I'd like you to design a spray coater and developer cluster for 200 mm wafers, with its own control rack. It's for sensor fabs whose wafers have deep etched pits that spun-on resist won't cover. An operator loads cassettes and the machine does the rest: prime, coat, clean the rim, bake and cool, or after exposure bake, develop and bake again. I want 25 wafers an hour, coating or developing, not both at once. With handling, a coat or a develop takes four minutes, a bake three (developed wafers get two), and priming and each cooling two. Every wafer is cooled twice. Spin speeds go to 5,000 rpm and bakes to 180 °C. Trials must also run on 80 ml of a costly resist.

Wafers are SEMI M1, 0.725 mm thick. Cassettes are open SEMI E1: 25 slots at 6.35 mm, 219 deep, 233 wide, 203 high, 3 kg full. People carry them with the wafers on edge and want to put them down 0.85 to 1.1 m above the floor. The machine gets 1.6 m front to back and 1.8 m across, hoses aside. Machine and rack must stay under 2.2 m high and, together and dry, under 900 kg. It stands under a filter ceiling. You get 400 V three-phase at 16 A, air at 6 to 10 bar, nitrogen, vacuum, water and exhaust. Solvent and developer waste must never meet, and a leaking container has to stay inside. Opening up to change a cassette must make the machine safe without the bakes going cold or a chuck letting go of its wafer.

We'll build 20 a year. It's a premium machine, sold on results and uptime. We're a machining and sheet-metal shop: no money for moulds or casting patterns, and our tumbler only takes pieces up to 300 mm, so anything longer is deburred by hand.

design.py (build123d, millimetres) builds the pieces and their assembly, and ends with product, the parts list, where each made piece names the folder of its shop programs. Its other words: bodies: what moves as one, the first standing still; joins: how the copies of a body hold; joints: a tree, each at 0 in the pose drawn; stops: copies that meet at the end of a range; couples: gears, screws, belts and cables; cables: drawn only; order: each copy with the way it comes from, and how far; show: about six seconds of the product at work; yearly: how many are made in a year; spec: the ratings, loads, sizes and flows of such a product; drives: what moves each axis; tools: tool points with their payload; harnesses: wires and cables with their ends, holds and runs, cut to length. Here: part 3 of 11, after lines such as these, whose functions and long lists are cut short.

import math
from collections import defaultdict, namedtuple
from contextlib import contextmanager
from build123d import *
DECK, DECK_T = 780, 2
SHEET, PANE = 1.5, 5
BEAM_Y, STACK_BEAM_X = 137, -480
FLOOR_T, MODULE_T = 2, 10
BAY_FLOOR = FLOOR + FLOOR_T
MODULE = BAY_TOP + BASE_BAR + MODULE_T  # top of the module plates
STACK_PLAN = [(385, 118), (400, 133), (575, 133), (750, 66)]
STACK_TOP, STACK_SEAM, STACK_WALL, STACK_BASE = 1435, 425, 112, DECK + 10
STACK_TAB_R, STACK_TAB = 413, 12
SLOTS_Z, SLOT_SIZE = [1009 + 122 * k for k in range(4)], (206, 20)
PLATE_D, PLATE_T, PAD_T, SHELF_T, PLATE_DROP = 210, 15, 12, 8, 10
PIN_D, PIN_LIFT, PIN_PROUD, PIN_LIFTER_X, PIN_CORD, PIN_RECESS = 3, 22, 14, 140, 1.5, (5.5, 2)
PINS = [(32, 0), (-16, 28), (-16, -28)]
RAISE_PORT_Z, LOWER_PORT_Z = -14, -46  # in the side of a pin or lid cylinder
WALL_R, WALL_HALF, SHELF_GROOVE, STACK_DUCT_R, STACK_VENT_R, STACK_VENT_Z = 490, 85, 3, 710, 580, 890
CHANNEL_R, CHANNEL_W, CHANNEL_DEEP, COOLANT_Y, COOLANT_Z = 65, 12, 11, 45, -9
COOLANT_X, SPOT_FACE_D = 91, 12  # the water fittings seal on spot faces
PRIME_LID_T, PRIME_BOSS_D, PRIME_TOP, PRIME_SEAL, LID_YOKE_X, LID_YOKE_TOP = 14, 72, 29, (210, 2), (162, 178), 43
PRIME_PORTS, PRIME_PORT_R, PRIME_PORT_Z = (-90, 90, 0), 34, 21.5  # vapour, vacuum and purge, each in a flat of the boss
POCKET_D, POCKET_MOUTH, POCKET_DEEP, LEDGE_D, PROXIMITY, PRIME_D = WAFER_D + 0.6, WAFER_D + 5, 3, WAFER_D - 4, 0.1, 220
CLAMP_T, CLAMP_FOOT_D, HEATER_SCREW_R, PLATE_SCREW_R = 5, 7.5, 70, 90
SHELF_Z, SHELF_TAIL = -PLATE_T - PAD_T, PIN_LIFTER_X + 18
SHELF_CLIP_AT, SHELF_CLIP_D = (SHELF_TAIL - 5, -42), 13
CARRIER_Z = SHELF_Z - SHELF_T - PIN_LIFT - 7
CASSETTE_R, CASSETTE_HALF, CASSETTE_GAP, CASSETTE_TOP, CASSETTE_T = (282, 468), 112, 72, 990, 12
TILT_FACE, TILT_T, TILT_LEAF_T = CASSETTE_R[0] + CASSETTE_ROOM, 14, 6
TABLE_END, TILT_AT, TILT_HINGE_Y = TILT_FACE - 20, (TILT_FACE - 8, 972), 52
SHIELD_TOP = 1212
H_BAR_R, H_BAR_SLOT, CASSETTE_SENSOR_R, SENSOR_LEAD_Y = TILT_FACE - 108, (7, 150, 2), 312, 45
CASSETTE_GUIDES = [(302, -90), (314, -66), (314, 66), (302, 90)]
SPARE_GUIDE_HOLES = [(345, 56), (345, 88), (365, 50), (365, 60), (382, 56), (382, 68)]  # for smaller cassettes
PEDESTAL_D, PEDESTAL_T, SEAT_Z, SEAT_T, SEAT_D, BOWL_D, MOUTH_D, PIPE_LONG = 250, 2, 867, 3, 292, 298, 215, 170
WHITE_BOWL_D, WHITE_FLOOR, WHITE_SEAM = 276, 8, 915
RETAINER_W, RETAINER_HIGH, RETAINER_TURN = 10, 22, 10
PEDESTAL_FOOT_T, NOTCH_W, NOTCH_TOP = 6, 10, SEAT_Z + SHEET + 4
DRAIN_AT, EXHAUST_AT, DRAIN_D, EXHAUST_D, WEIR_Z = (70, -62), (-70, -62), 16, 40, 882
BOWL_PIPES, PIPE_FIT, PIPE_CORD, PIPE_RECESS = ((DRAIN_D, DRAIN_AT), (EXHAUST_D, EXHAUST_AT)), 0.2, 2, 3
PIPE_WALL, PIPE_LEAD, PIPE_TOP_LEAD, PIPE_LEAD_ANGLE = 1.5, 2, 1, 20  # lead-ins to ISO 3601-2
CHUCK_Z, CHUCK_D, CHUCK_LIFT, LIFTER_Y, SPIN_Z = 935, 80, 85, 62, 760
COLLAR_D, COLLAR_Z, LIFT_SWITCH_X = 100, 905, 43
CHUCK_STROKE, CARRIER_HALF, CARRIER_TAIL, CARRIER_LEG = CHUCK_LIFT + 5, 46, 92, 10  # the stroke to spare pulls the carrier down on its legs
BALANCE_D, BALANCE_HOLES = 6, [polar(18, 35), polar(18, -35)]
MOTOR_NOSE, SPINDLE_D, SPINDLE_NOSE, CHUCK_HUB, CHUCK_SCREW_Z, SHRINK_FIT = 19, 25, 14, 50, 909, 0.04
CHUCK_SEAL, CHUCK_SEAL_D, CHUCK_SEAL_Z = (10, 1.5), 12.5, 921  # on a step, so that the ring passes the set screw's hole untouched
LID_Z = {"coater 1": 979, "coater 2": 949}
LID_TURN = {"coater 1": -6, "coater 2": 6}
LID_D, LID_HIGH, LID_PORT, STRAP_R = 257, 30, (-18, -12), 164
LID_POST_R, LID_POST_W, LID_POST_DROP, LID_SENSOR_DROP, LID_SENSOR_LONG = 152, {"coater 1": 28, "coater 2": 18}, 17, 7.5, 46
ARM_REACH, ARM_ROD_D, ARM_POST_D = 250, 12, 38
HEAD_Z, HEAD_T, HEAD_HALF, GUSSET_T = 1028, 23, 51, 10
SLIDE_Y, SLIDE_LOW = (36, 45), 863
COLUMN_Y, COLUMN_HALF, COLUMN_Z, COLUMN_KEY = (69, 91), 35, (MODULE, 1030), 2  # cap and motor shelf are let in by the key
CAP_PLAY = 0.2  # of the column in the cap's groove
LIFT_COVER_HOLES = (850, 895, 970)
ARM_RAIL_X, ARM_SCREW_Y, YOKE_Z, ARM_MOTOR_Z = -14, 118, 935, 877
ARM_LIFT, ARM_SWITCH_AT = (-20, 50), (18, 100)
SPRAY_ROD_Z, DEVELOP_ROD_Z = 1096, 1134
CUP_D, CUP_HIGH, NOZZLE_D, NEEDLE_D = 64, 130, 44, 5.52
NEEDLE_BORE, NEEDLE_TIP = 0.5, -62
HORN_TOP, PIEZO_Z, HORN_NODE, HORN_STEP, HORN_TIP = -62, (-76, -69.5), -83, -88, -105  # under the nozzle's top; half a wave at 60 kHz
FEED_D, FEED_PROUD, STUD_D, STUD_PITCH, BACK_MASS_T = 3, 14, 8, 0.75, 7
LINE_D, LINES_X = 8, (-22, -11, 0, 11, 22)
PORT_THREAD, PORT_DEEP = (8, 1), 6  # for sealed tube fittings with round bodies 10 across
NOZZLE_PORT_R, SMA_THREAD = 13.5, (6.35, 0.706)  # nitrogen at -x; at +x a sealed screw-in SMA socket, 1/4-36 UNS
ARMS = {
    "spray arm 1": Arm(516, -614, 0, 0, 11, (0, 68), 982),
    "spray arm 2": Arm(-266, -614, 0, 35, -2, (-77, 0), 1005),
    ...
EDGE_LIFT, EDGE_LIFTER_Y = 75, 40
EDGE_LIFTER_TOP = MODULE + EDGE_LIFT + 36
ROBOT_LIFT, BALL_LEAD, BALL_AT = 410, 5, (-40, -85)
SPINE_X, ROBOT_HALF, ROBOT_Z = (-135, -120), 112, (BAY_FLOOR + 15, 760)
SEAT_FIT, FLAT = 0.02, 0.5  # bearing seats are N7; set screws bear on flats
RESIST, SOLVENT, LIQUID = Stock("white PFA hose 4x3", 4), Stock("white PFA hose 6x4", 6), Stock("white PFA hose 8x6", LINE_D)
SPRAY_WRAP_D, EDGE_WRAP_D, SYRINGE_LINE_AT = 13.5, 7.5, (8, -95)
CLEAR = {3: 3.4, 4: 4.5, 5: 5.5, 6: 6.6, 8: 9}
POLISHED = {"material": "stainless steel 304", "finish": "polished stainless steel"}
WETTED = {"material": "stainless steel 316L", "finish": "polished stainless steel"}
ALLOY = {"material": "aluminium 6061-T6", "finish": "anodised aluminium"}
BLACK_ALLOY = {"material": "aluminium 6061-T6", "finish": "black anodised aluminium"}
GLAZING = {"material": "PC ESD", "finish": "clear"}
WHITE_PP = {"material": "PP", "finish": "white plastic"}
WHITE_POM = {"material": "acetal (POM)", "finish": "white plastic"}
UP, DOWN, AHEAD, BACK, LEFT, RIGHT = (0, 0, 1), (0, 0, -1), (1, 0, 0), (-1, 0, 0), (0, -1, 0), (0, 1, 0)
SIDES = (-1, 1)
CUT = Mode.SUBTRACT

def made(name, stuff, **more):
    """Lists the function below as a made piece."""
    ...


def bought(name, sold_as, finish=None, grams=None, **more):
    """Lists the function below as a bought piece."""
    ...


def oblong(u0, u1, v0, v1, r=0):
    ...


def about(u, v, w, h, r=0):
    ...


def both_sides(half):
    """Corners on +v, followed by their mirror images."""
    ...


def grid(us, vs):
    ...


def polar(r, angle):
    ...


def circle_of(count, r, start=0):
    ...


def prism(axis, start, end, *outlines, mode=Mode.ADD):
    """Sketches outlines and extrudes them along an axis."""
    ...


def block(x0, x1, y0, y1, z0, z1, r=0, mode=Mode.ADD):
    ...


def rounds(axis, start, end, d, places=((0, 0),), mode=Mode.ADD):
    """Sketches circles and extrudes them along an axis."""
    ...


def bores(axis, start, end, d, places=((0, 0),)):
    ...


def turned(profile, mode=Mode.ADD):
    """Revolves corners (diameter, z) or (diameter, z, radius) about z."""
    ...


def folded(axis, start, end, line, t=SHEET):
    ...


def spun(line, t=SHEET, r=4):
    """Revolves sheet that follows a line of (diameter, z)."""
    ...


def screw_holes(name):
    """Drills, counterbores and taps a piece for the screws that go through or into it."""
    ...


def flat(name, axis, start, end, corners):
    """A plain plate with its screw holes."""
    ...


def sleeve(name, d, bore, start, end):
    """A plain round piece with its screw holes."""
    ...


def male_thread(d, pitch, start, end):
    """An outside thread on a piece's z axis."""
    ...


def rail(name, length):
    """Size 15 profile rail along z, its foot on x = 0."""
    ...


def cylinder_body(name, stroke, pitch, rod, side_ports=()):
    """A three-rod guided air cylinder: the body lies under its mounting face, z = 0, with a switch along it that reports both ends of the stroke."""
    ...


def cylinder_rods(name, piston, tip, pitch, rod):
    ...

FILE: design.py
@bought("Chuck cylinder body", "guided air cylinder 25 x 90 with pilot check valves and two-point position switch 24 V", "anodised aluminium", 900)
def make_chuck_cylinder_body():
    return cylinder_body("Chuck cylinder body", CHUCK_STROKE, 28, 12)


@bought("Chuck cylinder rods", "guided air cylinder 25 x 90 with pilot check valves and two-point position switch 24 V", "steel", 450)
def make_chuck_cylinder_rods():
    return cylinder_rods("Chuck cylinder rods", -CHUCK_LIFT - 30, SPIN_Z - MODULE + MODULE_T, 28, 12)


@made("Spindle carrier", ALLOY)
def make_spindle_carrier():
    """A channel astride the motor. The chuck spins only while both legs are pulled down on the module plate, so the cylinder's rods take no unbalance."""
    with BuildPart() as part:
        block(-CARRIER_HALF, CARRIER_HALF, -CARRIER_HALF, CARRIER_TAIL, MODULE, SPIN_Z + 10, 6)
        block(CARRIER_LEG - CARRIER_HALF, CARRIER_HALF - CARRIER_LEG, -CARRIER_HALF, CARRIER_TAIL, MODULE, SPIN_Z, mode=CUT)
        bores("z", SPIN_Z, SPIN_Z + 10, 50)
        screw_holes("Spindle carrier")
    return part.part


SPIN_MOTOR = "hollow-shaft servo motor 60 mm, 230 V 400 W, 6000 rpm, with rotary vacuum union"


@bought("Spin motor case", SPIN_MOTOR, "black paint", 1300)
def make_spin_motor_case():
    with BuildPart() as part:
        prism("z", -125, 0, about(0, 0, 60, 60, 5))
        rounds("z", -160, -125, 30)
        rounds("z", 0, 3, 49.97)
        turned([(0, -160), (6, -160), (6, -100.05), (24.1, -100.05), (24.1, -9.95), (MOTOR_NOSE + 0.1, -9.95), (MOTOR_NOSE + 0.1, 3), (0, 3)], CUT)
        screw_holes("Spin motor case")
    return part.part


@bought("Spin motor shaft", SPIN_MOTOR, "stainless steel", 350)
def make_spin_motor_shaft():
    with BuildPart() as part:
        turned([(6, -100), (24, -100), (24, -10), (MOTOR_NOSE, -10), (MOTOR_NOSE, 29), (MOTOR_NOSE - 1, 30), (6, 30)])
    return part.part


@made("Spindle shaft", WETTED)
def make_spindle_shaft():
    """Shrunk on the motor's shaft, it runs in the motor's two bearings, and whirls only above 13000 rpm. The chuck's vacuum passes through both."""
    low, top, nose, tip, shoulder = SPIN_Z + 5, CHUCK_Z - 10, SPINDLE_NOSE - 0.02, CHUCK_SEAL_D - 0.04, CHUCK_Z - 38
    with BuildPart() as part:
        turned([(MOTOR_NOSE + 0.6, low), (29, low), (29, low + 30), (SPINDLE_D, low + 34), (SPINDLE_D, shoulder), (nose, shoulder),
                (nose, top - 10), (tip, top - 10), (tip, top - 1), (tip - 1, top), (8, top),
                (8, low + 100), (13, low + 99), (13, low + 25), (MOTOR_NOSE - SHRINK_FIT, low + 25), (MOTOR_NOSE - SHRINK_FIT, low + 1)])
        turned(oblong(CHUCK_SEAL[0] + 0.1, 16, CHUCK_SEAL_Z - 1, CHUCK_SEAL_Z + 1), CUT)
        block(SPINDLE_NOSE / 2 - FLAT, 8, -5, 5, CHUCK_SCREW_Z - 4, top, mode=CUT)
    return part.part


def chuck(name, balance_deep):
    """It roofs the insert ring's bore. Its set screw is reached with the spindle raised; two holes beside it balance its weight."""
    with BuildPart() as part:
        turned([(5, 0), (5, -10), (CHUCK_SEAL_D, -10), (CHUCK_SEAL_D, -17), (SPINDLE_NOSE, -19), (SPINDLE_NOSE, -35), (SPINDLE_NOSE + 1.5, -37),
                (CHUCK_HUB, -37), (CHUCK_HUB, -7), (CHUCK_D, -7), (CHUCK_D, 0)])
        for d in (26, 48, 70):
            turned(oblong(d - 3, d + 3, -0.6, 0), CUT)
        prism("z", -0.6, 0, about(0, 0, 70, 3), about(0, 0, 3, 70), mode=CUT)
        bores("z", -37, balance_deep - 37, BALANCE_D, BALANCE_HOLES)
        screw_holes(name)
    return part.part


@made("Chuck", {**ALLOY, "finish": "dark grey anodised aluminium"})
def make_chuck():
    return chuck("Chuck", 7.5)


@made("Developer chuck", {"material": "PEEK", "finish": "#b8a888 plastic"})
def make_developer_chuck():
    return chuck("Developer chuck", 23)


@made("Pedestal", POLISHED)
def make_pedestal():
    return sleeve("Pedestal", PEDESTAL_D, PEDESTAL_D - 2 * PEDESTAL_T, MODULE, SEAT_Z - SEAT_T)


@made("Pedestal foot", POLISHED)
def make_pedestal_foot():
    with BuildPart() as part:
        rounds("z", MODULE, MODULE + PEDESTAL_FOOT_T, PEDESTAL_D - 2 * PEDESTAL_T)
        bores("z", MODULE, MODULE + PEDESTAL_FOOT_T, 216)
        bores("z", MODULE, MODULE + PEDESTAL_FOOT_T, EXHAUST_D + 6, [EXHAUST_AT])
        screw_holes("Pedestal foot")
    return part.part


def bowl_ports(play):
    for d, at in BOWL_PIPES:
        bores("z", SEAT_Z - SEAT_T, SEAT_Z + 10, d + play, [at])


@made("Bowl seat", POLISHED)
def make_bowl_seat():
    """The bowl's two pipes locate it here."""
    with BuildPart() as part:
        turned(oblong(COLLAR_D - 8, SEAT_D, SEAT_Z - SEAT_T, SEAT_Z))
        bowl_ports(0.5)
    return part.part


def bowl_pipe(d):
    """Its top is z = 0. The upper taper leads it into the bowl, or takes the weld; O-ring and hose go on over the lower one."""
    bore, taper = d - 2 * PIPE_WALL, 2 * math.tan(math.radians(PIPE_LEAD_ANGLE))
    with BuildPart() as part:
        turned([(bore, -PIPE_LONG), (d - taper * PIPE_LEAD, -PIPE_LONG), (d, PIPE_LEAD - PIPE_LONG), (d, -PIPE_TOP_LEAD), (d - taper * PIPE_TOP_LEAD, 0), (bore, 0)])
    return part.part


@made("Drain pipe", WETTED)
def make_drain_pipe():
    return bowl_pipe(DRAIN_D)


@made("Exhaust pipe", WETTED)
def make_exhaust_pipe():
    return bowl_pipe(EXHAUST_D)


def lid_sensor_place(bowl):
    """Under the tip of the wash lid's strap, in the bowl's frame; z points down."""
    return Rot(0, 0, LID_TURN[bowl]) * Pos(0, -STRAP_R - 1, LID_Z[bowl] - LID_SENSOR_DROP) * Rot(180, 0, 0)


def seat_tab(wide, line):
    with BuildPart(mode=Mode.PRIVATE) as tab:
        folded("x", -wide / 2, wide / 2, line, SEAT_T)
    return tab.part

def coater_seat(name, bowl, retainers=0):
    """A bowl seat with the lid sensor's post bent up from its rim, and tabs that keep a plastic bowl round."""
    top, rim = LID_Z[bowl] - LID_POST_DROP, WHITE_BOWL_D / 2 + 0.5
    post = seat_tab(LID_POST_W[bowl], [(6 - SEAT_D / 2, SEAT_Z), (-LID_POST_R, SEAT_Z), (-LID_POST_R, top), (-STRAP_R - 10, top)])
    retainer = seat_tab(RETAINER_W, [(10 - rim, SEAT_Z), (-rim, SEAT_Z), (-rim, SEAT_Z + RETAINER_HIGH)])
    with BuildPart() as part:
        turned(oblong(COLLAR_D - 8, SEAT_D, SEAT_Z - SEAT_T, SEAT_Z))
        add(Rot(0, 0, LID_TURN[bowl]) * post)
        if retainers:
            with BuildSketch(Plane.XY.offset(SEAT_Z)):
                with PolarLocations(SEAT_D / 2, retainers, RETAINER_TURN - 90):
                    Rectangle(SEAT_D - 2 * rim + 4 * SEAT_T, RETAINER_W + 2 * SEAT_T)
            extrude(amount=-SEAT_T, mode=CUT)
            with PolarLocations(0, retainers, RETAINER_TURN):
                add(retainer)
        bowl_ports(0.5)
        screw_holes(name)
    return part.part


@made("White bowl seat", POLISHED)
def make_white_bowl_seat():
    return coater_seat("White bowl seat", "coater 1", 3)


@made("Coater bowl seat", POLISHED)
def make_coater_bowl_seat():
    return coater_seat("Coater bowl seat", "coater 2")


@bought("Lid sensor", "inductive proximity switch M8 x 1, short, range 3 on any metal, 24 V 0.3 W, with 2 m of cable", "stainless steel", 14, threads=male_thread(8, 1, 0, LID_SENSOR_LONG - 10))
def make_lid_sensor():
    """It looks toward -z, and keeps the chuck down while the wash lid is on."""
    with BuildPart() as part:
        turned([(0, 0), (8, 0), (8, LID_SENSOR_LONG - 10), (5, LID_SENSOR_LONG - 8), (5, LID_SENSOR_LONG), (0, LID_SENSOR_LONG)])
    return part.part


def steel_bowl(rim):
    with BuildPart() as part:
        spun([(COLLAR_D, SEAT_Z), (BOWL_D, SEAT_Z), *rim])
        bowl_ports(0)
    return part.part


@made("Bowl collar", WETTED)
def make_bowl_collar():
    return sleeve("Bowl collar", COLLAR_D, COLLAR_D - 4, SEAT_Z, COLLAR_Z)


@made("Coater bowl", WETTED)
def make_coater_bowl():
    return steel_bowl([(BOWL_D, 938), (312, 952)])


@made("Developer bowl", WETTED)
def make_developer_bowl():
    return steel_bowl([(BOWL_D, 955), (304, 962), (304, 1000)])


@made("White bowl", WHITE_PP)
def make_white_bowl():
    """O-rings seal its two pipes, in recesses that the seat closes."""
    floor, inside = SEAT_Z + WHITE_FLOOR, WHITE_BOWL_D - 14
    with BuildPart() as part:
        turned([(90, COLLAR_Z), (90, SEAT_Z), (WHITE_BOWL_D - 5, SEAT_Z), (WHITE_BOWL_D, SEAT_Z + 2.5), (WHITE_BOWL_D, WHITE_SEAM), (inside + 7, WHITE_SEAM), (inside + 7, WHITE_SEAM - 5), (inside, WHITE_SEAM - 5),
                (inside, floor), (COLLAR_D, floor), (COLLAR_D, COLLAR_Z)])
        bowl_ports(-PIPE_FIT)
        for d, at in BOWL_PIPES:
            bores("z", SEAT_Z, SEAT_Z + PIPE_RECESS, d + 1.5 * PIPE_CORD, [at])
    return part.part


@made("White splash ring", WHITE_PP)
def make_white_splash_ring():
    rim, inside = LID_Z["coater 1"], WHITE_BOWL_D - 14
    with BuildPart() as part:
        turned([(inside, WHITE_SEAM - 4.5), (inside + 6.6, WHITE_SEAM - 4.5), (inside + 6.6, WHITE_SEAM), (WHITE_BOWL_D - 1, WHITE_SEAM), (WHITE_BOWL_D, WHITE_SEAM + 0.5),
                (WHITE_BOWL_D, 935), (260, rim), (MOUTH_D, rim), (MOUTH_D, rim - 5), (inside, 935)])
    return part.part


@made("Insert ring", WHITE_PP)
def make_insert_ring():
    """It sits on the collar, reaches in under the chuck and roofs the exhaust pipe; what falls on it drips off its rim."""
    seat_d = COLLAR_D + 0.4
    with BuildPart() as part:
        turned([(d, COLLAR_Z + z) for d, z in ((CHUCK_HUB + 6, 0), (seat_d, 0), (seat_d, -6), (205, -6), (222, -15), (230, -15), (230, -9), (130, 16), (CHUCK_HUB + 14, 20), (CHUCK_HUB + 6, 20))])
    return part.part


def drain_notches():
    """Four notches in a ring's foot let out what gathers behind it."""
    prism("z", SEAT_Z, NOTCH_TOP, about(0, 0, BOWL_D, NOTCH_W), about(0, 0, NOTCH_W, BOWL_D), mode=CUT)


@made("Coater splash ring", WHITE_PP)
def make_coater_splash_ring():
    rim = LID_Z["coater 2"]
    with BuildPart() as part:
        turned([(240, SEAT_Z + SHEET), (285, SEAT_Z + SHEET), (285, SEAT_Z + 8), (250, SEAT_Z + 14), (250, rim), (MOUTH_D, rim), (MOUTH_D, rim - 5), (240, 925)])
        drain_notches()
    return part.part


@made("Developer splash ring", WHITE_PP)
def make_developer_splash_ring():
    with BuildPart() as part:
        turned([(275, SEAT_Z + SHEET), (285, SEAT_Z + SHEET), (285, 965), (256, 978), (243, 1006, 2), (MOUTH_D, 1006, 2), (MOUTH_D, 990), (222, 958), (275, 950)])
        drain_notches()
    return part.part


@made("Wash lid", WHITE_PP)
def make_wash_lid():
    with BuildPart() as part:
        turned([(0, -4), (MOUTH_D - 4, -4), (MOUTH_D - 0.4, 0), (LID_D, 0), (LID_D, 5), (167, 7), (167, 13), (150, 13), (150, LID_HIGH, 1), (0, LID_HIGH)])
        bores("z", LID_HIGH - 8, LID_HIGH, 5, circle_of(6, 58, 0))
        bores("z", -4, LID_HIGH, 4, [LID_PORT])
        screw_holes("Wash lid")
    return part.part


@bought("Flare nut", "PVDF flare nut for 8 mm tube", "white plastic", 7)
def make_flare_nut():
    """It hangs behind the flared end of its tube, which is z = 0."""
    with BuildPart() as part:
        turned([(LINE_D, -14), (17, -14), (21, -11), (21, 11), (20, 12), (14, 12), (14, 0), (LINE_D, 0)])
        bores("z", -14, 8, 4, circle_of(8, 11.5))
    return part.part


@bought("Lid fitting", "PFA flare fitting 6.35, M10", "white plastic", 15, threads=male_thread(10, 1.5, 0, -20))
def make_lid_fitting():
    with BuildPart() as part:
        turned([(4, -20), (10, -20), (10, 0), (15, 0), (15, 7), (11, 7), (11, 14), (16, 14), (16, 30, 2), (4, 30)])
    return part.part


@made("Lid strap", POLISHED)
def make_lid_strap():
    with BuildPart() as part:
        folded("x", -12, 12, [(-STRAP_R, -6), (-STRAP_R, 8), (-88, 8), (-88, LID_HIGH), (-35, LID_HIGH)], 2)
        screw_holes("Lid strap")
    return part.part


# ---------------------------------------------------------------- arms


@bought("Edge cylinder body", "guided air cylinder 25 x 75 with pilot check valves and two-point position switch 24 V", "anodised aluminium", 800)
def make_edge_cylinder_body():
    return cylinder_body("Edge cylinder body", EDGE_LIFT, 28, 12)


@bought("Edge cylinder rods", "guided air cylinder 25 x 75 with pilot check valves and two-point position switch 24 V", "steel", 450)
def make_edge_cylinder_rods():
    return cylinder_rods("Edge cylinder rods", -EDGE_LIFT - 30, HEAD_Z - HEAD_T + ARMS["edge arm"].lift - EDGE_LIFTER_TOP, 28, 12)


@made("Edge head plate", ALLOY)
def make_edge_head_plate():
    with BuildPart() as part:
        block(-38, 38, -30, EDGE_LIFTER_Y + 12, HEAD_Z - HEAD_T, HEAD_Z, 1)
        bores("z", HEAD_Z - HEAD_T, HEAD_Z, 24)
        screw_holes("Edge head plate")
    return part.part


@made("Arm column", ALLOY)
def make_arm_column():
    with BuildPart() as part:
        block(-COLUMN_HALF, COLUMN_HALF, *COLUMN_Y, COLUMN_Z[0], COLUMN_Z[1] + COLUMN_KEY)
        block(-COLUMN_HALF, COLUMN_HALF, COLUMN_Y[1] - COLUMN_KEY, COLUMN_Y[1], ARM_MOTOR_Z, ARM_MOTOR_Z + 10.05, mode=CUT)
        prism("y", *COLUMN_Y, oblong(10.5, 25.5, YOKE_Z + ARM_LIFT[0] - 3, YOKE_Z + ARM_LIFT[1] + 18, 6), mode=CUT)  # its ends stop the yoke
        for s in SIDES:
            bores("x", s * COLUMN_HALF, s * (COLUMN_HALF - 6), 5, grid([sum(COLUMN_Y) / 2], (830, 845)))
        screw_holes("Arm column")
    return part.part


@made("Column cap", ALLOY)
def make_column_cap():
    with BuildPart() as part:
        block(-30, 30, 49, 140, COLUMN_Z[1], COLUMN_Z[1] + 15, 3)
        block(-30, 30, COLUMN_Y[0] - CAP_PLAY, COLUMN_Y[1], COLUMN_Z[1], COLUMN_Z[1] + COLUMN_KEY, mode=CUT)
        screw_holes("Column cap")
    return part.part


@bought("Arm rail", "profile rail guide size 15", "steel", 280)
def make_arm_rail():
    return rail("Arm rail", 200)


@made("Arm slide", ALLOY)
def make_arm_slide():
    return flat("Arm slide", "y", *SLIDE_Y, oblong(GUSSET_T - HEAD_HALF, HEAD_HALF - GUSSET_T, SLIDE_LOW, HEAD_Z - HEAD_T))


@made("Arm gusset", ALLOY)
def make_arm_gusset():
    faces = ("x", -GUSSET_T / 2, GUSSET_T / 2)
    with BuildPart() as part:
        prism(*faces, [(SLIDE_Y[1], SLIDE_LOW), (SLIDE_Y[1], HEAD_Z - HEAD_T), (-19, HEAD_Z - HEAD_T), (22, SLIDE_LOW)])
        bores(*faces, 8, [(22, 972)])
        bores(*faces, 4.5, grid([5], (961, 983)))
        screw_holes("Arm gusset")
    return part.part


@made("Head plate", ALLOY)
def make_head_plate():
    with BuildPart() as part:
        block(-HEAD_HALF, HEAD_HALF, -39, SLIDE_Y[1], HEAD_Z - HEAD_T, HEAD_Z, 1)
        bores("z", HEAD_Z - HEAD_T, HEAD_Z, 24)
        screw_holes("Head plate")
    return part.part


SWING_MOTOR = "servo motor 24 V 40 W with planetary gearbox 42 mm, 66:1, and a reference switch on its output"


@bought("Swing motor case", SWING_MOTOR, "black paint", 750)
def make_swing_motor_case():
    with BuildPart() as part:
        turned([(0, -135), (36, -135), (36, -55), (42, -55), (42, 0), (23.9, 0), (23.9, 3), (12.1, 3), (12.1, -13.95), (16.1, -13.95), (16.1, -20.05), (0, -20.05)])
        screw_holes("Swing motor case")
    return part.part


@bought("Swing motor shaft", SWING_MOTOR, "steel", 70)
def make_swing_motor_shaft():
    with BuildPart() as part:
        turned([(0, -20), (16, -20), (16, -14), (12, -14), (12, HEAD_T + 25), (0, HEAD_T + 25)])
        block(-6, 6, -6, FLAT - 6, HEAD_T + 5, HEAD_T + 25, mode=CUT)
    return part.part


@made("Nut yoke", ALLOY)
def make_nut_yoke():
    y = ARM_SCREW_Y
    with BuildPart() as part:
        prism("z", YOKE_Z, YOKE_Z + 15, [(12, SLIDE_Y[1]), (24, SLIDE_Y[1]), (24, y + 16, 3), (-16, y + 16, 3), (-16, y - 16, 3), (12, y - 16, 4)])
        bores("z", YOKE_Z, YOKE_Z + 15, 12, [(0, y)])
        screw_holes("Nut yoke")
    return part.part


@made("Motor shelf", ALLOY)
def make_motor_shelf():
    with BuildPart() as part:
        block(-28, 28, COLUMN_Y[1] - COLUMN_KEY, 138, ARM_MOTOR_Z, ARM_MOTOR_Z + 10)
        bores("z", ARM_MOTOR_Z, ARM_MOTOR_Z + 10, 18, [(0, ARM_SCREW_Y)])
        screw_holes("Motor shelf")
    return part.part


LIFT_MOTOR = "servo motor 24 V 20 W with coupling and lead screw 6 x 1"


@bought("Lift motor case", LIFT_MOTOR, "black paint", 300)
def make_lift_motor_case():
    with BuildPart() as part:
        turned([(0, -75), (30, -75), (30, -14), (36, -14), (36, 0), (17.95, 0), (17.95, 2), (6.1, 2), (6.1, -14.95), (10.1, -14.95), (10.1, -20.05), (0, -20.05)])
        screw_holes("Lift motor case")
    return part.part


@bought("Lift screw", LIFT_MOTOR, "stainless steel", 60)
def make_lift_screw():
    """Its top runs free under the column's cap; the nut alone steadies it."""
    with BuildPart() as part:
        turned([(0, -20), (10, -20), (10, -15), (6, -15), (6, 13), (15, 13), (15, 31), (6, 31), (6, COLUMN_Z[1] - 3 - ARM_MOTOR_Z), (0, COLUMN_Z[1] - 3 - ARM_MOTOR_Z)])
    return part.part


@bought("Lift nut", LIFT_MOTOR, "brass", 18)
def make_lift_nut():
    with BuildPart() as part:
        turned([(6.1, -14), (12.04, -14), (12.04, 0), (18, 0), (18, 4), (6.1, 4)])
    return part.part


@made("Lift cover", POLISHED)
def make_lift_cover():
    with BuildPart() as part:
        folded("z", 800, COLUMN_Z[1] + 15, [(30 + SHEET, COLUMN_Y[1] + 1), (30 + SHEET, 140 + SHEET), (-30 - SHEET, 140 + SHEET), (-30 - SHEET, COLUMN_Y[1] + 1)])
        bores("x", -30 - SHEET, 30 + SHEET, CLEAR[4], grid([COLUMN_Y[1] + 13], LIFT_COVER_HOLES))
        screw_holes("Lift cover")
    return part.part


def arm_post(name, rod_z):
    with BuildPart() as part:
        turned([(0, HEAD_Z + 25), (12, HEAD_Z + 25), (12, HEAD_Z + 1), (ARM_POST_D, HEAD_Z + 1), (ARM_POST_D, rod_z + 12, 1), (0, rod_z + 12)])
        bores("y", -20, 20, ARM_ROD_D, [(0, rod_z)])
        screw_holes(name)
    return part.part


@made("Short arm post", POLISHED)
def make_short_arm_post():
    return arm_post("Short arm post", SPRAY_ROD_Z)


@made("Long arm post", POLISHED)
def make_long_arm_post():
    return arm_post("Long arm post", DEVELOP_ROD_Z)


@made("Arm rod", POLISHED)
def make_arm_rod():
    """The pieces on the rod have their origin where it crosses the swing axis."""
    with BuildPart() as part:
        rounds("y", -68, ARM_REACH - 28, ARM_ROD_D - 0.04)
    return part.part


def tail_clamp(name, wrap_d, *lines_at):
    with BuildPart() as part:
        block(-13, 13, -100, -50, -11, 11, 3)
        bores("y", -68, -50, ARM_ROD_D)
        bores("z", -11, 11, wrap_d, [(0, -85)])
        for at in lines_at:
            bores("z", -11, 11, RESIST.d, [at])
        screw_holes(name)
    return part.part


@made("Tail clamp", POLISHED)
def make_tail_clamp():
    return tail_clamp("Tail clamp", SPRAY_WRAP_D, SYRINGE_LINE_AT)


@made("Edge tail clamp", POLISHED)
def make_edge_tail_clamp():
    return tail_clamp("Edge tail clamp", EDGE_WRAP_D)


@made("Nozzle holder", POLISHED)
def make_nozzle_holder():
    with BuildPart() as part:
        with BuildSketch(Plane((0, ARM_REACH, -50))) as ring:
            Circle(28)
            with Locations((0, -26)):
                Rectangle(22, 52)
            fillet(ring.vertices().filter_by_position(Axis.Y, -28, -20), 4)
        extrude(amount=26)
        block(-11, 11, ARM_REACH - 52, ARM_REACH - 25, -50, 12)
        bores("z", -50, -24, NOZZLE_D, [(0, ARM_REACH)])
        bores("y", ARM_REACH - 52, ARM_REACH - 25, ARM_ROD_D)
        screw_holes("Nozzle holder")
    return part.part


SHROUD_THREAD = {"d": 36, "pitch": 1, "from": [0, 0, -73], "to": [0, 0, -80]}


@made("Nozzle housing", WETTED, threads=[{"male": True, **SHROUD_THREAD}])
def make_nozzle_housing():
    """Its top is z = 0, with a hole for the feed tube between tapped ports for the nitrogen and the piezo's socket; its end takes the horn's O-ring."""
    end = HORN_NODE + 1.8
    with BuildPart() as part:
        turned([(FEED_D + 0.1, 0), (FEED_D + 0.1, -8), (25, -12), (25, end + 1.3), (32.2, end + 1.3), (32.2, end), (34.4, end), (36, end + 0.8),
                (36, -72.5), (34.4, -72.5), (34.4, -70), (NOZZLE_D - 0.04, -70), (NOZZLE_D - 0.04, -0.5), (NOZZLE_D - 1, 0)])
        for x, d in ((-NOZZLE_PORT_R, 6), (NOZZLE_PORT_R, 5)):
            bores("z", -22, 0, d, [(x, 0)])
            add(Solid.make_cone(d / 2, 0, 0.3 * d, Plane((x, 0, -22), z_dir=DOWN)), mode=CUT)  # the drill's point
        screw_holes("Nozzle housing")
    return part.part


@made("Gas shroud", WETTED, threads=[{"male": False, **SHROUD_THREAD}])
def make_gas_shroud():
    """Screwed home on the housing, it presses the horn's flange against the O-ring."""
    floor = HORN_NODE - 1.5
    with BuildPart() as part:
        turned([(36, -70), (36, floor + 3), (36.4, floor + 3), (36.4, floor), (28, floor), (16, HORN_TIP + 3), (20, HORN_TIP + 3), (NOZZLE_D, floor - 3), (NOZZLE_D, -70)])
    return part.part


@made("Horn", {"material": "titanium grade 5", "finish": "titanium"}, threads=male_thread(STUD_D, STUD_PITCH, HORN_TOP, HORN_TOP - 10))
def make_horn():
    """Stud, body, nodal flange, stem and atomising disc; nitrogen passes the holes in the flange. The feed tube is seated at the node, and clears the stud."""
    low, high = HORN_NODE - 1.5, HORN_NODE + 1.5
    with BuildPart() as part:
        turned([(FEED_D + 0.3, HORN_TOP), (FEED_D + 0.3, HORN_NODE + 4), (FEED_D - 0.02, HORN_NODE + 4), (FEED_D - 0.02, HORN_NODE - 2), (2.9, HORN_NODE - 2),
                (2.9, HORN_TIP + 1), (5, HORN_TIP), (12, HORN_TIP), (12, HORN_TIP + 1), (6, HORN_TIP + 1, 1.5),
                (6, HORN_STEP, 1.5), (16, HORN_STEP), (16, low), (34, low), (34, high), (16, high), (16, PIEZO_Z[0]), (STUD_D, PIEZO_Z[0]), (STUD_D, HORN_TOP - 0.6), (STUD_D - 1.2, HORN_TOP)])
        bores("z", low, high, 3, circle_of(6, 11))
    return part.part


@made("Feed tube", WETTED)
def make_feed_tube():
    return sleeve("Feed tube", FEED_D, FEED_D - 1, HORN_NODE - 1.5, FEED_PROUD)


@bought("Piezo stack", "two piezoceramic rings 16 x 3 on a PTFE sleeve of bore 8.2, with electrodes and leads, 15 W", "grey ceramic", 8)
def make_piezo_stack():
    return sleeve("Piezo stack", 16, STUD_D + 0.2, *PIEZO_Z)


@made("Back mass", WETTED, threads=[{"male": False, "d": STUD_D, "pitch": STUD_PITCH, "from": [0, 0, BACK_MASS_T], "to": [0, 0, 0]}])
def make_back_mass():
    """A round nut that preloads the rings over their whole face."""
    with BuildPart() as part:
        turned(oblong(STUD_D, 16, 0, BACK_MASS_T))
        bores("z", BACK_MASS_T - 2.5, BACK_MASS_T, 2, circle_of(2, 6))  # for a pin spanner
    return part.part


def tube_carrier(name, y0, y1, lug, turn=None):
    """Sits on the rod by its lug; the five lines run through it, or turn down inside it at y = turn."""
    with BuildPart() as part:
        block(-36, 36, y0, y1, 12, 34, 1)
        block(-10, 10, lug - 8, lug + 8, -12, 12)
        bores("y", lug - 8, lug + 8, ARM_ROD_D)
        if turn is None:
            bores("y", y0, y1, SOLVENT.d, grid(LINES_X, [23]))
        else:
            bores("y", y0 if turn > 0 else y1, turn, 6, grid(LINES_X, [23]))
            if turn < 0:
                bores("z", 12, 27, 7, grid(LINES_X, [turn]))
        screw_holes(name)
    return part.part


@made("Tail manifold", WETTED)
def make_tail_manifold():
    return tube_carrier("Tail manifold", -108, -50, -58, -95)


@made("Tube comb", ALLOY)
def make_tube_comb():
    return tube_carrier("Tube comb", 87, 103, 95)


@made("Head manifold", WETTED)
def make_head_manifold():
    return tube_carrier("Head manifold", ARM_REACH - 44, ARM_REACH + 10, ARM_REACH - 36, ARM_REACH)


@made("Developer nozzle", {"material": "PFA", "finish": "white plastic"}, threads=male_thread(LINE_D, 1, 2, -8))
def make_developer_nozzle():
    """Thick-walled tube, screwed into the manifold with PTFE tape."""
    with BuildPart() as part:
        turned([(4, -8), (LINE_D - 1.4, -8), (LINE_D, -7.3), (LINE_D, 149), (LINE_D - 1, 150), (4, 150)])
    return part.part


@made("Nozzle bar", WETTED)
def make_nozzle_bar():
    with BuildPart() as part:
        prism("z", -116, -98, about(0, ARM_REACH, 72, 34, 16))
        bores("z", -114, -98, LINE_D - 0.2, grid(LINES_X, [ARM_REACH]))
        bores("z", -116, -114, LINE_D - 0.4, grid(LINES_X, [ARM_REACH]))  # a barb that beds into each tube
    return part.part


@made("Needle holder", POLISHED)
def make_needle_holder():
    with BuildPart() as part:
        block(-10, 10, ARM_REACH - 46, ARM_REACH + 10, -11, 11, 3)
        bores("y", ARM_REACH - 46, ARM_REACH - 28, ARM_ROD_D)
        bores("z", -11, 11, NEEDLE_D - SEAT_FIT, [(0, ARM_REACH)])
        screw_holes("Needle holder")
    return part.part


@made("Edge needle", WETTED)
def make_edge_needle():
    """Capillary tube with a barb for its hose: it meters 25 ml/min at 0.3 bar, and ends 3 over the wafer."""
    with BuildPart() as part:
        turned([(NEEDLE_BORE, 22), (NEEDLE_BORE, NEEDLE_TIP), (2, NEEDLE_TIP), (NEEDLE_D, NEEDLE_TIP + 12), (NEEDLE_D, 11), (4.1, 11), (4.1, 16), (4.8, 16), (4.8, 16.5), (3.8, 22)])
    return part.part


@made("Parking cup", WETTED)
def make_parking_cup():
    """Its rim is z = 0; its stub is butt-welded to the drain pipe."""
    low = -CUP_HIGH
    with BuildPart() as part:
        turned([(CUP_D - 6, 0), (CUP_D - 6, low + 28), (36, low + 20), (DRAIN_D - 3, low + 20), (DRAIN_D - 3, low), (DRAIN_D, low), (DRAIN_D, low + 6),
                (CUP_D, low + 16), (CUP_D, -16), (CUP_D + 4, -16), (CUP_D + 4, 0)])
    return part.part


@bought("Cup fitting", "bored-through compression fitting 16, M20 x 1.5", "black plastic", 25, threads=male_thread(20, 1.5, 0, -MODULE_T))
def make_cup_fitting():
    with BuildPart() as part:
        rounds("z", -MODULE_T, 28, 20)
        prism("z", 0, 6, circle_of(6, 15.5))
        prism("z", 12, 28, circle_of(6, 15.5))
        bores("z", -MODULE_T, 28, DRAIN_D)
    return part.part


# ---------------------------------------------------------------- thermal stacks


@made("Stack base", ALLOY)
def make_stack_base():
    (r0, t0), (r1, t1), (r2, _), (r3, t3) = STACK_PLAN
    with BuildPart() as part:
        prism("z", DECK, STACK_BASE, both_sides([(r0 + SHEET, t0 - 2), (r1 + 2, t1 - 2), (r2 - 3, t1 - 2), (r3 - SHEET, t3 - 3)]))
        bores("z", DECK, STACK_BASE, 56, [(STACK_DUCT_R, 0)])
        bores("z", DECK, STACK_BASE, EXHAUST_D + 0.1, [(STACK_VENT_R, 0)])
        screw_holes("Stack base")
    return part.part


@made("Stack wall", BLACK_ALLOY)
def make_stack_wall():
    """The shelves slide into its grooves; its y points into the stack."""
    with BuildPart() as part:
        prism("y", -8, 0, oblong(-WALL_HALF, WALL_HALF, STACK_BASE, STACK_TOP - 20))
        prism("y", -SHELF_GROOVE, 0, *[about(0, z - PLATE_DROP + SHELF_Z - SHELF_T / 2, 2 * WALL_HALF, SHELF_T + 0.1) for z in SLOTS_Z], mode=CUT)
        screw_holes("Stack wall")
    return part.part


@made("Stack shelf", BLACK_ALLOY)
def make_stack_shelf():
    """The pieces of a level have their origin in the middle of the plate's top."""
    with BuildPart() as part:
        prism("z", SHELF_Z - SHELF_T, SHELF_Z, both_sides([(-105, STACK_WALL + SHELF_GROOVE), (70, STACK_WALL + SHELF_GROOVE), (SHELF_TAIL, 54)]))
        bores("z", SHELF_Z - SHELF_T, SHELF_Z, PIN_D + 1, PINS)
        bores("z", SHELF_Z - SHELF_T, SHELF_Z, 9, grid([PIN_LIFTER_X], (-20, 0, 20)))
        bores("z", SHELF_Z - SHELF_T, SHELF_Z, SHELF_CLIP_D, [SHELF_CLIP_AT])  # open to the edge: the primer's three hoses are pressed in one by one
        screw_holes("Stack shelf")
    return part.part


def plate_disc(z0, z1):
    rounds("z", z0, z1, PLATE_D)
    bores("z", z0, z1, PIN_D + 1, PINS)


def wafer_pocket(d=PLATE_D):
    """As the pins sink, its cone centres a SEMI M1 wafer that is up to 2.5 off; a ledge holds it just clear of the floor."""
    turned([(POCKET_D, 0), (d, 0), (d, POCKET_DEEP), (POCKET_MOUTH, POCKET_DEEP)])
    turned([(0, 0), (0, -PROXIMITY), (LEDGE_D - 2, -PROXIMITY), (LEDGE_D, 0)], CUT)


PLATE_SCREWS = circle_of(3, HEATER_SCREW_R, 60)
CLAMP_HOLES = circle_of(4, 99)


@made("Heater clamp", POLISHED)
def make_heater_clamp():
    """A flat, stiff disc that backs the whole heater and shields the shelf. The screws pass through its three slim feet, so they squeeze the heater without bending it."""
    top = -PLATE_T - 1
    with BuildPart() as part:
        plate_disc(top - CLAMP_T, top)
        rounds("z", SHELF_Z, top - CLAMP_T, CLAMP_FOOT_D, PLATE_SCREWS)
        bores("z", top - CLAMP_T, top, CLEAR[5], CLAMP_HOLES)  # to hold it while its feet are cut
        screw_holes("Heater clamp")
    return part.part


@bought("Heater pad", "mica heater 210, 230 V 800 W, with Pt100, thermostat and thermal fuse", "brown plastic", 90)
def make_heater_pad():
    with BuildPart() as part:
        plate_disc(-PLATE_T - 1, -PLATE_T)
        block(85, 120, 36, 60, -PLATE_T - 1, -PLATE_T)
        block(108, 120, 36, 60, SHELF_Z, -PLATE_T, 1)  # terminals
        screw_holes("Heater pad")
    return part.part


def heated_plate(d):
    rounds("z", -PLATE_T, 0, d)
    wafer_pocket(d)
    bores("z", -PLATE_T, 0, PIN_D + 1, PINS)
    bores("x", d / 2 - 28, d / 2, 4, [(0, -6)])  # for the Pt100


@made("Hot plate", BLACK_ALLOY)
def make_hot_plate():
    with BuildPart() as part:
        heated_plate(PLATE_D)
        screw_holes("Hot plate")
    return part.part


@made("Priming plate", BLACK_ALLOY)
def make_priming_plate():
    """The lid's seal lies in its rim, against the groove's outer wall, where heat only presses it tighter."""
    bore, cord = PRIME_SEAL
    with BuildPart() as part:
        heated_plate(PRIME_D)
        turned(oblong(bore - 1.6, bore + 2 * cord - 0.2, POCKET_DEEP - 0.8 * cord, POCKET_DEEP), CUT)
        bores("z", -PLATE_T, PIN_RECESS[1] - PLATE_T, PIN_RECESS[0], PINS)  # for the pins' O-rings
        screw_holes("Priming plate")
    return part.part


@made("Cool plate", BLACK_ALLOY)
def make_cool_plate():
    """Water runs round a channel in its underside, which the brazed base closes."""
    under, start = -PLATE_T - 1, math.degrees(math.asin(COOLANT_Y / CHANNEL_R))
    ports = grid((-COOLANT_Y, COOLANT_Y), [COOLANT_Z])
    with BuildPart() as part:
        plate_disc(under, 0)
        wafer_pocket()
        with BuildSketch(Plane.XY.offset(under)):
            SlotArc(Edge.make_circle(CHANNEL_R, start_angle=start, end_angle=360 - start), CHANNEL_W)
        extrude(amount=CHANNEL_DEEP, mode=CUT)
        bores("x", polar(CHANNEL_R, start)[0], COOLANT_X, PORT_THREAD[0] - PORT_THREAD[1], ports)
        bores("x", COOLANT_X, PLATE_D / 2, SPOT_FACE_D, ports)
        screw_holes("Cool plate")
    return part.part


@made("Cool plate base", BLACK_ALLOY)
def make_cool_plate_base():
    with BuildPart() as part:
        plate_disc(SHELF_Z, -PLATE_T - 1)
        screw_holes("Cool plate base")
    return part.part


@made("Bake cover", POLISHED)
def make_bake_cover():
    half = STACK_WALL - 1
    with BuildPart() as part:
        folded("x", -105, 105, [(half, SHELF_Z), (half, 26), (-half, 26), (-half, SHELF_Z)])
        prism("z", SHELF_Z, 26, *[[(66, s * half), (66, s * 100), (105, s * 70), (105, s * half)] for s in SIDES], mode=CUT)
        bores("z", 22, 26, 16)
    return part.part


@made("Priming lid", BLACK_ALLOY)
def make_priming_lid():
    """It meets the priming plate's rim as the pins sink, and the vacuum at +y draws it down on the seal. Vapour enters at -y over the wafer's middle, clean nitrogen at +x."""
    with BuildPart() as part:
        turned([(0, 5), (POCKET_MOUTH, 5), (POCKET_MOUTH, POCKET_DEEP), (PRIME_D, POCKET_DEEP), (PRIME_D, PRIME_LID_T), (PRIME_BOSS_D, PRIME_LID_T), (PRIME_BOSS_D, PRIME_TOP), (0, PRIME_TOP)])
        prism("z", PRIME_LID_T, PRIME_TOP, *[about(*polar(PRIME_PORT_R + 15, angle), 30, 30) for angle in PRIME_PORTS], mode=CUT)
        bores("x", 22, PRIME_PORT_R, 4, [(0, PRIME_PORT_Z)])
        bores("z", 5, PRIME_PORT_Z + 2, 5, [(22, 0)])
        for s, y in zip(SIDES, (0, 20)):
            bores("y", y, s * PRIME_PORT_R, 4, [(0, PRIME_PORT_Z)])
            bores("z", 5, PRIME_PORT_Z + 2, 5, [(0, y)])
        screw_holes("Priming lid")
    return part.part


@made("Lid yoke", BLACK_ALLOY)
def make_lid_yoke():
    """It stands on the pin carrier and reaches over the cylinder to the priming lid."""
    (near, far), low, top = LID_YOKE_X, CARRIER_Z + 6, LID_YOKE_TOP
    return flat("Lid yoke", "y", -6, 6, [(near, low), (far, low), (far, top, 6), (-22, top, 2), (-22, PRIME_TOP), (22, PRIME_TOP), (36, top - 10, 6), (near, top - 10, 6)])


@bought("Pin cylinder body", "guided air cylinder 16 x 22, spring return, with two-point position switch 24 V", "anodised aluminium", 170)
def make_pin_cylinder_body():
    return cylinder_body("Pin cylinder body", PIN_LIFT, 20, 8, [RAISE_PORT_Z])


@bought("Pin cylinder rods", "guided air cylinder 16 x 22, spring return, with two-point position switch 24 V", "steel", 80)
def make_pin_cylinder_rods():
    return cylinder_rods("Pin cylinder rods", -30, SHELF_Z - CARRIER_Z - 4, 20, 8)


LID_CYLINDER = "guided air cylinder 16 x 22, double-acting, with pilot check valves and two-point position switch 24 V"


@bought("Lid cylinder body", LID_CYLINDER, "anodised aluminium", 200)
def make_lid_cylinder_body():
    """It lifts the priming plate's pins and lid."""
    return cylinder_body("Lid cylinder body", PIN_LIFT, 20, 8, [RAISE_PORT_Z, LOWER_PORT_Z])


@bought("Lid cylinder rods", LID_CYLINDER, "steel", 80)
def make_lid_cylinder_rods():
    return cylinder_rods("Lid cylinder rods", -30, SHELF_Z - CARRIER_Z - 4, 20, 8)


@made("Pin carrier", BLACK_ALLOY)
def make_pin_carrier():
    with BuildPart() as part:
        prism("z", CARRIER_Z, CARRIER_Z + 6, both_sides([(-24, 36, 6), (PIN_LIFTER_X + 9, 28, 6), (LID_YOKE_X[1], 7, 2)]))
        bores("z", CARRIER_Z + 4, CARRIER_Z + 6, 8.1, grid([PIN_LIFTER_X], (-20, 0, 20)))  # seats of the three rods
        bores("z", CARRIER_Z, CARRIER_Z + 6, PIN_D - 0.03, PINS)
        screw_holes("Pin carrier")
    return part.part

@made("Lift pin", WETTED)
def make_lift_pin():
    with BuildPart() as part:
        turned([(0, CARRIER_Z), (PIN_D - 0.4, CARRIER_Z), (PIN_D, CARRIER_Z + 0.6), (PIN_D, PIN_PROUD - PIN_LIFT, 1), (0, PIN_PROUD - PIN_LIFT)])
    return part.part


def stack_tabs(play=0):
    """The front's two tabs, which lie in notches of the hood's top."""
    return [about(STACK_TAB_R, s * (STACK_PLAN[1][1] - SHEET / 2), STACK_TAB + play, SHEET + play) for s in SIDES]


@made("Stack front", POLISHED)
def make_stack_front():
    face, bevel = STACK_PLAN[:2]
    with BuildPart() as part:
        folded("z", DECK, STACK_TOP - SHEET, both_sides([(STACK_SEAM, bevel[1]), bevel, face]))
        prism("x", face[0], face[0] + SHEET, *[about(0, z, *SLOT_SIZE, 1) for z in SLOTS_Z], mode=CUT)
        prism("z", STACK_TOP - SHEET, STACK_TOP, *stack_tabs())
        screw_holes("Stack front")
    return part.part


@made("Stack shell", POLISHED)
def make_stack_shell():
    """One side and the back; the other side is welded on."""
    (_, side), shoulder, back = STACK_PLAN[1:]
    with BuildPart() as part:
        folded("z", DECK, STACK_TOP - SHEET, both_sides([(STACK_SEAM, side), shoulder, back])[:1:-1])
        screw_holes("Stack shell")
    return part.part


@made("Stack side", POLISHED)
def make_stack_side():
    (_, side), shoulder, back = STACK_PLAN[1:]
    with BuildPart() as part:
        folded("z", DECK, STACK_TOP - SHEET, [(back[0] - SHEET, back[1]), shoulder, (STACK_SEAM, side)])
    return part.part


@made("Stack top", POLISHED)
def make_stack_top():
    with BuildPart() as part:
        prism("z", STACK_TOP - SHEET, STACK_TOP, both_sides([(*corner, 3) for corner in STACK_PLAN]))
        prism("z", STACK_TOP - SHEET, STACK_TOP, *stack_tabs(1), mode=CUT)
    return part.part


# ---------------------------------------------------------------- cassette stations


@made("Station base", ALLOY)
def make_station_base():
    return flat("Station base", "z", DECK, DECK + 12, oblong(CASSETTE_R[0] + 2, CASSETTE_R[1] - 3.5, 2 - CASSETTE_HALF, CASSETTE_HALF - 2, 4))


@made("Station pillar", ALLOY, threads=male_thread(8, 1.25, DECK + 10, DECK))
def make_station_pillar():
    return pillar("Station pillar", 30, DECK + 12, CASSETTE_TOP - CASSETTE_T)


def station_holes():
    bores("y", -CASSETTE_HALF, CASSETTE_HALF, CLEAR[4], grid((CASSETTE_R[0] + 30, CASSETTE_R[1] - 30), [CASSETTE_TOP - 20]))


@made("Station housing", POLISHED)
def make_station_housing():
    """One side and the back; the other side is welded on."""
    inner, outer = CASSETTE_R
    with BuildPart() as part:
        folded("z", DECK, CASSETTE_TOP - CASSETTE_T, [(outer, CASSETTE_GAP), (outer, CASSETTE_HALF), (inner, CASSETTE_HALF), (inner, -CASSETTE_HALF)])
        station_holes()
    return part.part


@made("Station side", POLISHED)
def make_station_side():
    inner, outer = CASSETTE_R
    with BuildPart() as part:
        folded("z", DECK, CASSETTE_TOP - CASSETTE_T, [(inner + SHEET, -CASSETTE_HALF), (outer, -CASSETTE_HALF), (outer, -CASSETTE_GAP)])
        station_holes()
    return part.part


@made("Station front", POLISHED)
def make_station_front():
    return flat("Station front", "x", CASSETTE_R[1] - 2 * SHEET, CASSETTE_R[1] - SHEET, oblong(-95, 95, DECK, CASSETTE_TOP - CASSETTE_T))


@made("Station table", {**ALLOY, "finish": "grey anodised aluminium"})
def make_station_table():
    with BuildPart() as part:
        block(CASSETTE_R[0], TABLE_END, -CASSETTE_HALF, CASSETTE_HALF, CASSETTE_TOP - CASSETTE_T, CASSETTE_TOP, 3)
        block(410, 462, -40, 40, 0, CASSETTE_TOP, 6, CUT)
        bores("z", 0, CASSETTE_TOP, 13, [(425, 70), (425, -70)])
        prism("z", CASSETTE_TOP - H_BAR_SLOT[2], CASSETTE_TOP, about(H_BAR_R, 0, *H_BAR_SLOT[:2], 3.2), mode=CUT)  # for the cassette's H-bar, SEMI E1
        bores("z", 0, CASSETTE_TOP, 8, CASSETTE_GUIDES)
        bores("z", 0, CASSETTE_TOP, 3, both_sides(SPARE_GUIDE_HOLES))
        bores("x", TABLE_END - 6, TABLE_END, 6.5, grid((-101, -86, 86, 101), [CASSETTE_TOP - CASSETTE_T / 2]))
        screw_holes("Station table")
    return part.part


@bought("Cassette sensor", "diffuse optical sensor M12 x 1, 24 V 0.5 W, with 2 m of cable", "black plastic", 25, threads=male_thread(12, 1, 0, 40))
def make_cassette_sensor():
    """It looks toward -z."""
    with BuildPart() as part:
        turned([(0, 0), (12, 0), (12, 40), (6, 42), (6, 48), (0, 48)])
    return part.part


@made("Cassette guide", WHITE_POM)
def make_cassette_guide():
    """Its split peg snaps out under the table."""
    under = CASSETTE_TOP - CASSETTE_T - 0.1
    with BuildPart() as part:
        prism("z", CASSETTE_TOP, CASSETTE_TOP + 8, about(0, 0, 14, 14, 1))
        turned([(4, under - 2.5), (7.4, under - 2.5), (8.7, under - 0.5), (8.7, under), (8.08, under), (8.08, CASSETTE_TOP), (4, CASSETTE_TOP)])
        block(-1.5, 1.5, -5, 5, under - 2.5, under + 6.5, mode=CUT)
        bores("z", CASSETTE_TOP + 5, CASSETTE_TOP + 8, 6)
    return part.part


@made("Station shield", GLAZING)
def make_station_shield():
    """A clear frame between the operator and the robot; the wafers pass through its window."""
    with BuildPart() as part:
        prism("x", CASSETTE_R[0] - PANE, CASSETTE_R[0], oblong(-114, 114, CASSETTE_TOP - 30, SHIELD_TOP, 6))
        prism("x", CASSETTE_R[0] - PANE, CASSETTE_R[0], oblong(-104, 104, CASSETTE_TOP + 4, SHIELD_TOP - 16, 4), mode=CUT)
        screw_holes("Station shield")
    return part.part


@made("Tilt plate", WHITE_POM)
def make_tilt_plate():
    """The hinge leaves are let into the face that the cassette lies on."""
    faces, z = (TILT_FACE, TILT_FACE + TILT_T), TILT_AT[1]
    with BuildPart() as part:
        prism("x", *faces, oblong(-82, 82, z + 13, z + 152, 7))
        prism("x", *faces, oblong(-24, 24, z + 25, z + 140, 6), about(35, z + 13, 10, 20, 3), mode=CUT)
        prism("x", TILT_FACE, TILT_FACE + TILT_LEAF_T, *[about(s * TILT_HINGE_Y, z + 31, 16.4, 62, 3.5) for s in SIDES], mode=CUT)
        screw_holes("Tilt plate")
    return part.part


@bought("Tilt knob", "cylindrical knob 12 x 20, M5 stud", "black plastic", 6, threads=male_thread(5, 0.8, 0, -10))
def make_tilt_knob():
    with BuildPart() as part:
        turned([(0, -10), (5, -10), (5, 0), (12, 0), (12, 20, 1.5), (0, 20)])
    return part.part


@bought("Tilt hinge foot", "torque hinge 2 N m", "stainless steel", 60)
def make_tilt_hinge_foot():
    """Its pin lies on y."""
    reach = TABLE_END - TILT_AT[0]
    with BuildPart() as part:
        prism("y", -19, 19, [(reach, -8), (8, -8, 3), (8, 6, 3), (reach + 4, 6), (reach + 4, 17), (reach, 17)])
        block(reach, 9, -8.1, 8.1, -9, 18, mode=CUT)
        rounds("y", -19, 19, 6)
        screw_holes("Tilt hinge foot")
    return part.part


@bought("Tilt hinge leaf", "torque hinge 2 N m", "stainless steel", 55)
def make_tilt_hinge_leaf():
    with BuildPart() as part:
        prism("y", -8, 8, [(-7, -7, 6), (8 + TILT_LEAF_T, -7, 6), (8 + TILT_LEAF_T, 58), (8, 58), (8, 7), (-7, 7, 6)])
        bores("y", -8, 8, 6.06)
        screw_holes("Tilt hinge leaf")
    return part.part


# ---------------------------------------------------------------- robot


@made("Robot foot plate", ALLOY)
def make_robot_foot_plate():
    """Uncoupled, the lift motor drops into its window and comes out under the raised carriage."""
    x, y = BALL_AT
    with BuildPart() as part:
        block(SPINE_X[0], 90, -BEAM_Y - 15, BEAM_Y + 15, BAY_FLOOR, ROBOT_Z[0], 6)
        block(x - 33, x + 33, y - 33, y + 100, BAY_FLOOR, ROBOT_Z[0], 8, CUT)
        screw_holes("Robot foot plate")
    return part.part


@made("Robot spine", ALLOY)
def make_robot_spine():
    return flat("Robot spine", "x", *SPINE_X, oblong(-ROBOT_HALF, ROBOT_HALF, *ROBOT_Z))


def pillar(name, d, low, high):
    """It screws into the plate under it by an M8 spigot."""
    with BuildPart() as part:
        turned([(0, low - 12), (6.4, low - 12), (8, low - 11), (8, low - 2), (6.2, low - 2), (6.2, low), (d, low), (d, high), (0, high)])
        screw_holes(name)
    return part.part


@made("Robot stay", ALLOY, threads=male_thread(8, 1.25, ROBOT_Z[0] - 2, ROBOT_Z[0] - 12))
def make_robot_stay():
    return pillar("Robot stay", 25, *ROBOT_Z)


def buffer(high):
    with BuildPart() as part:
        turned([(0, -8), (4, -8), (4, 0), (16, 0), (16, high, 1.5), (0, high)])
    return part.part
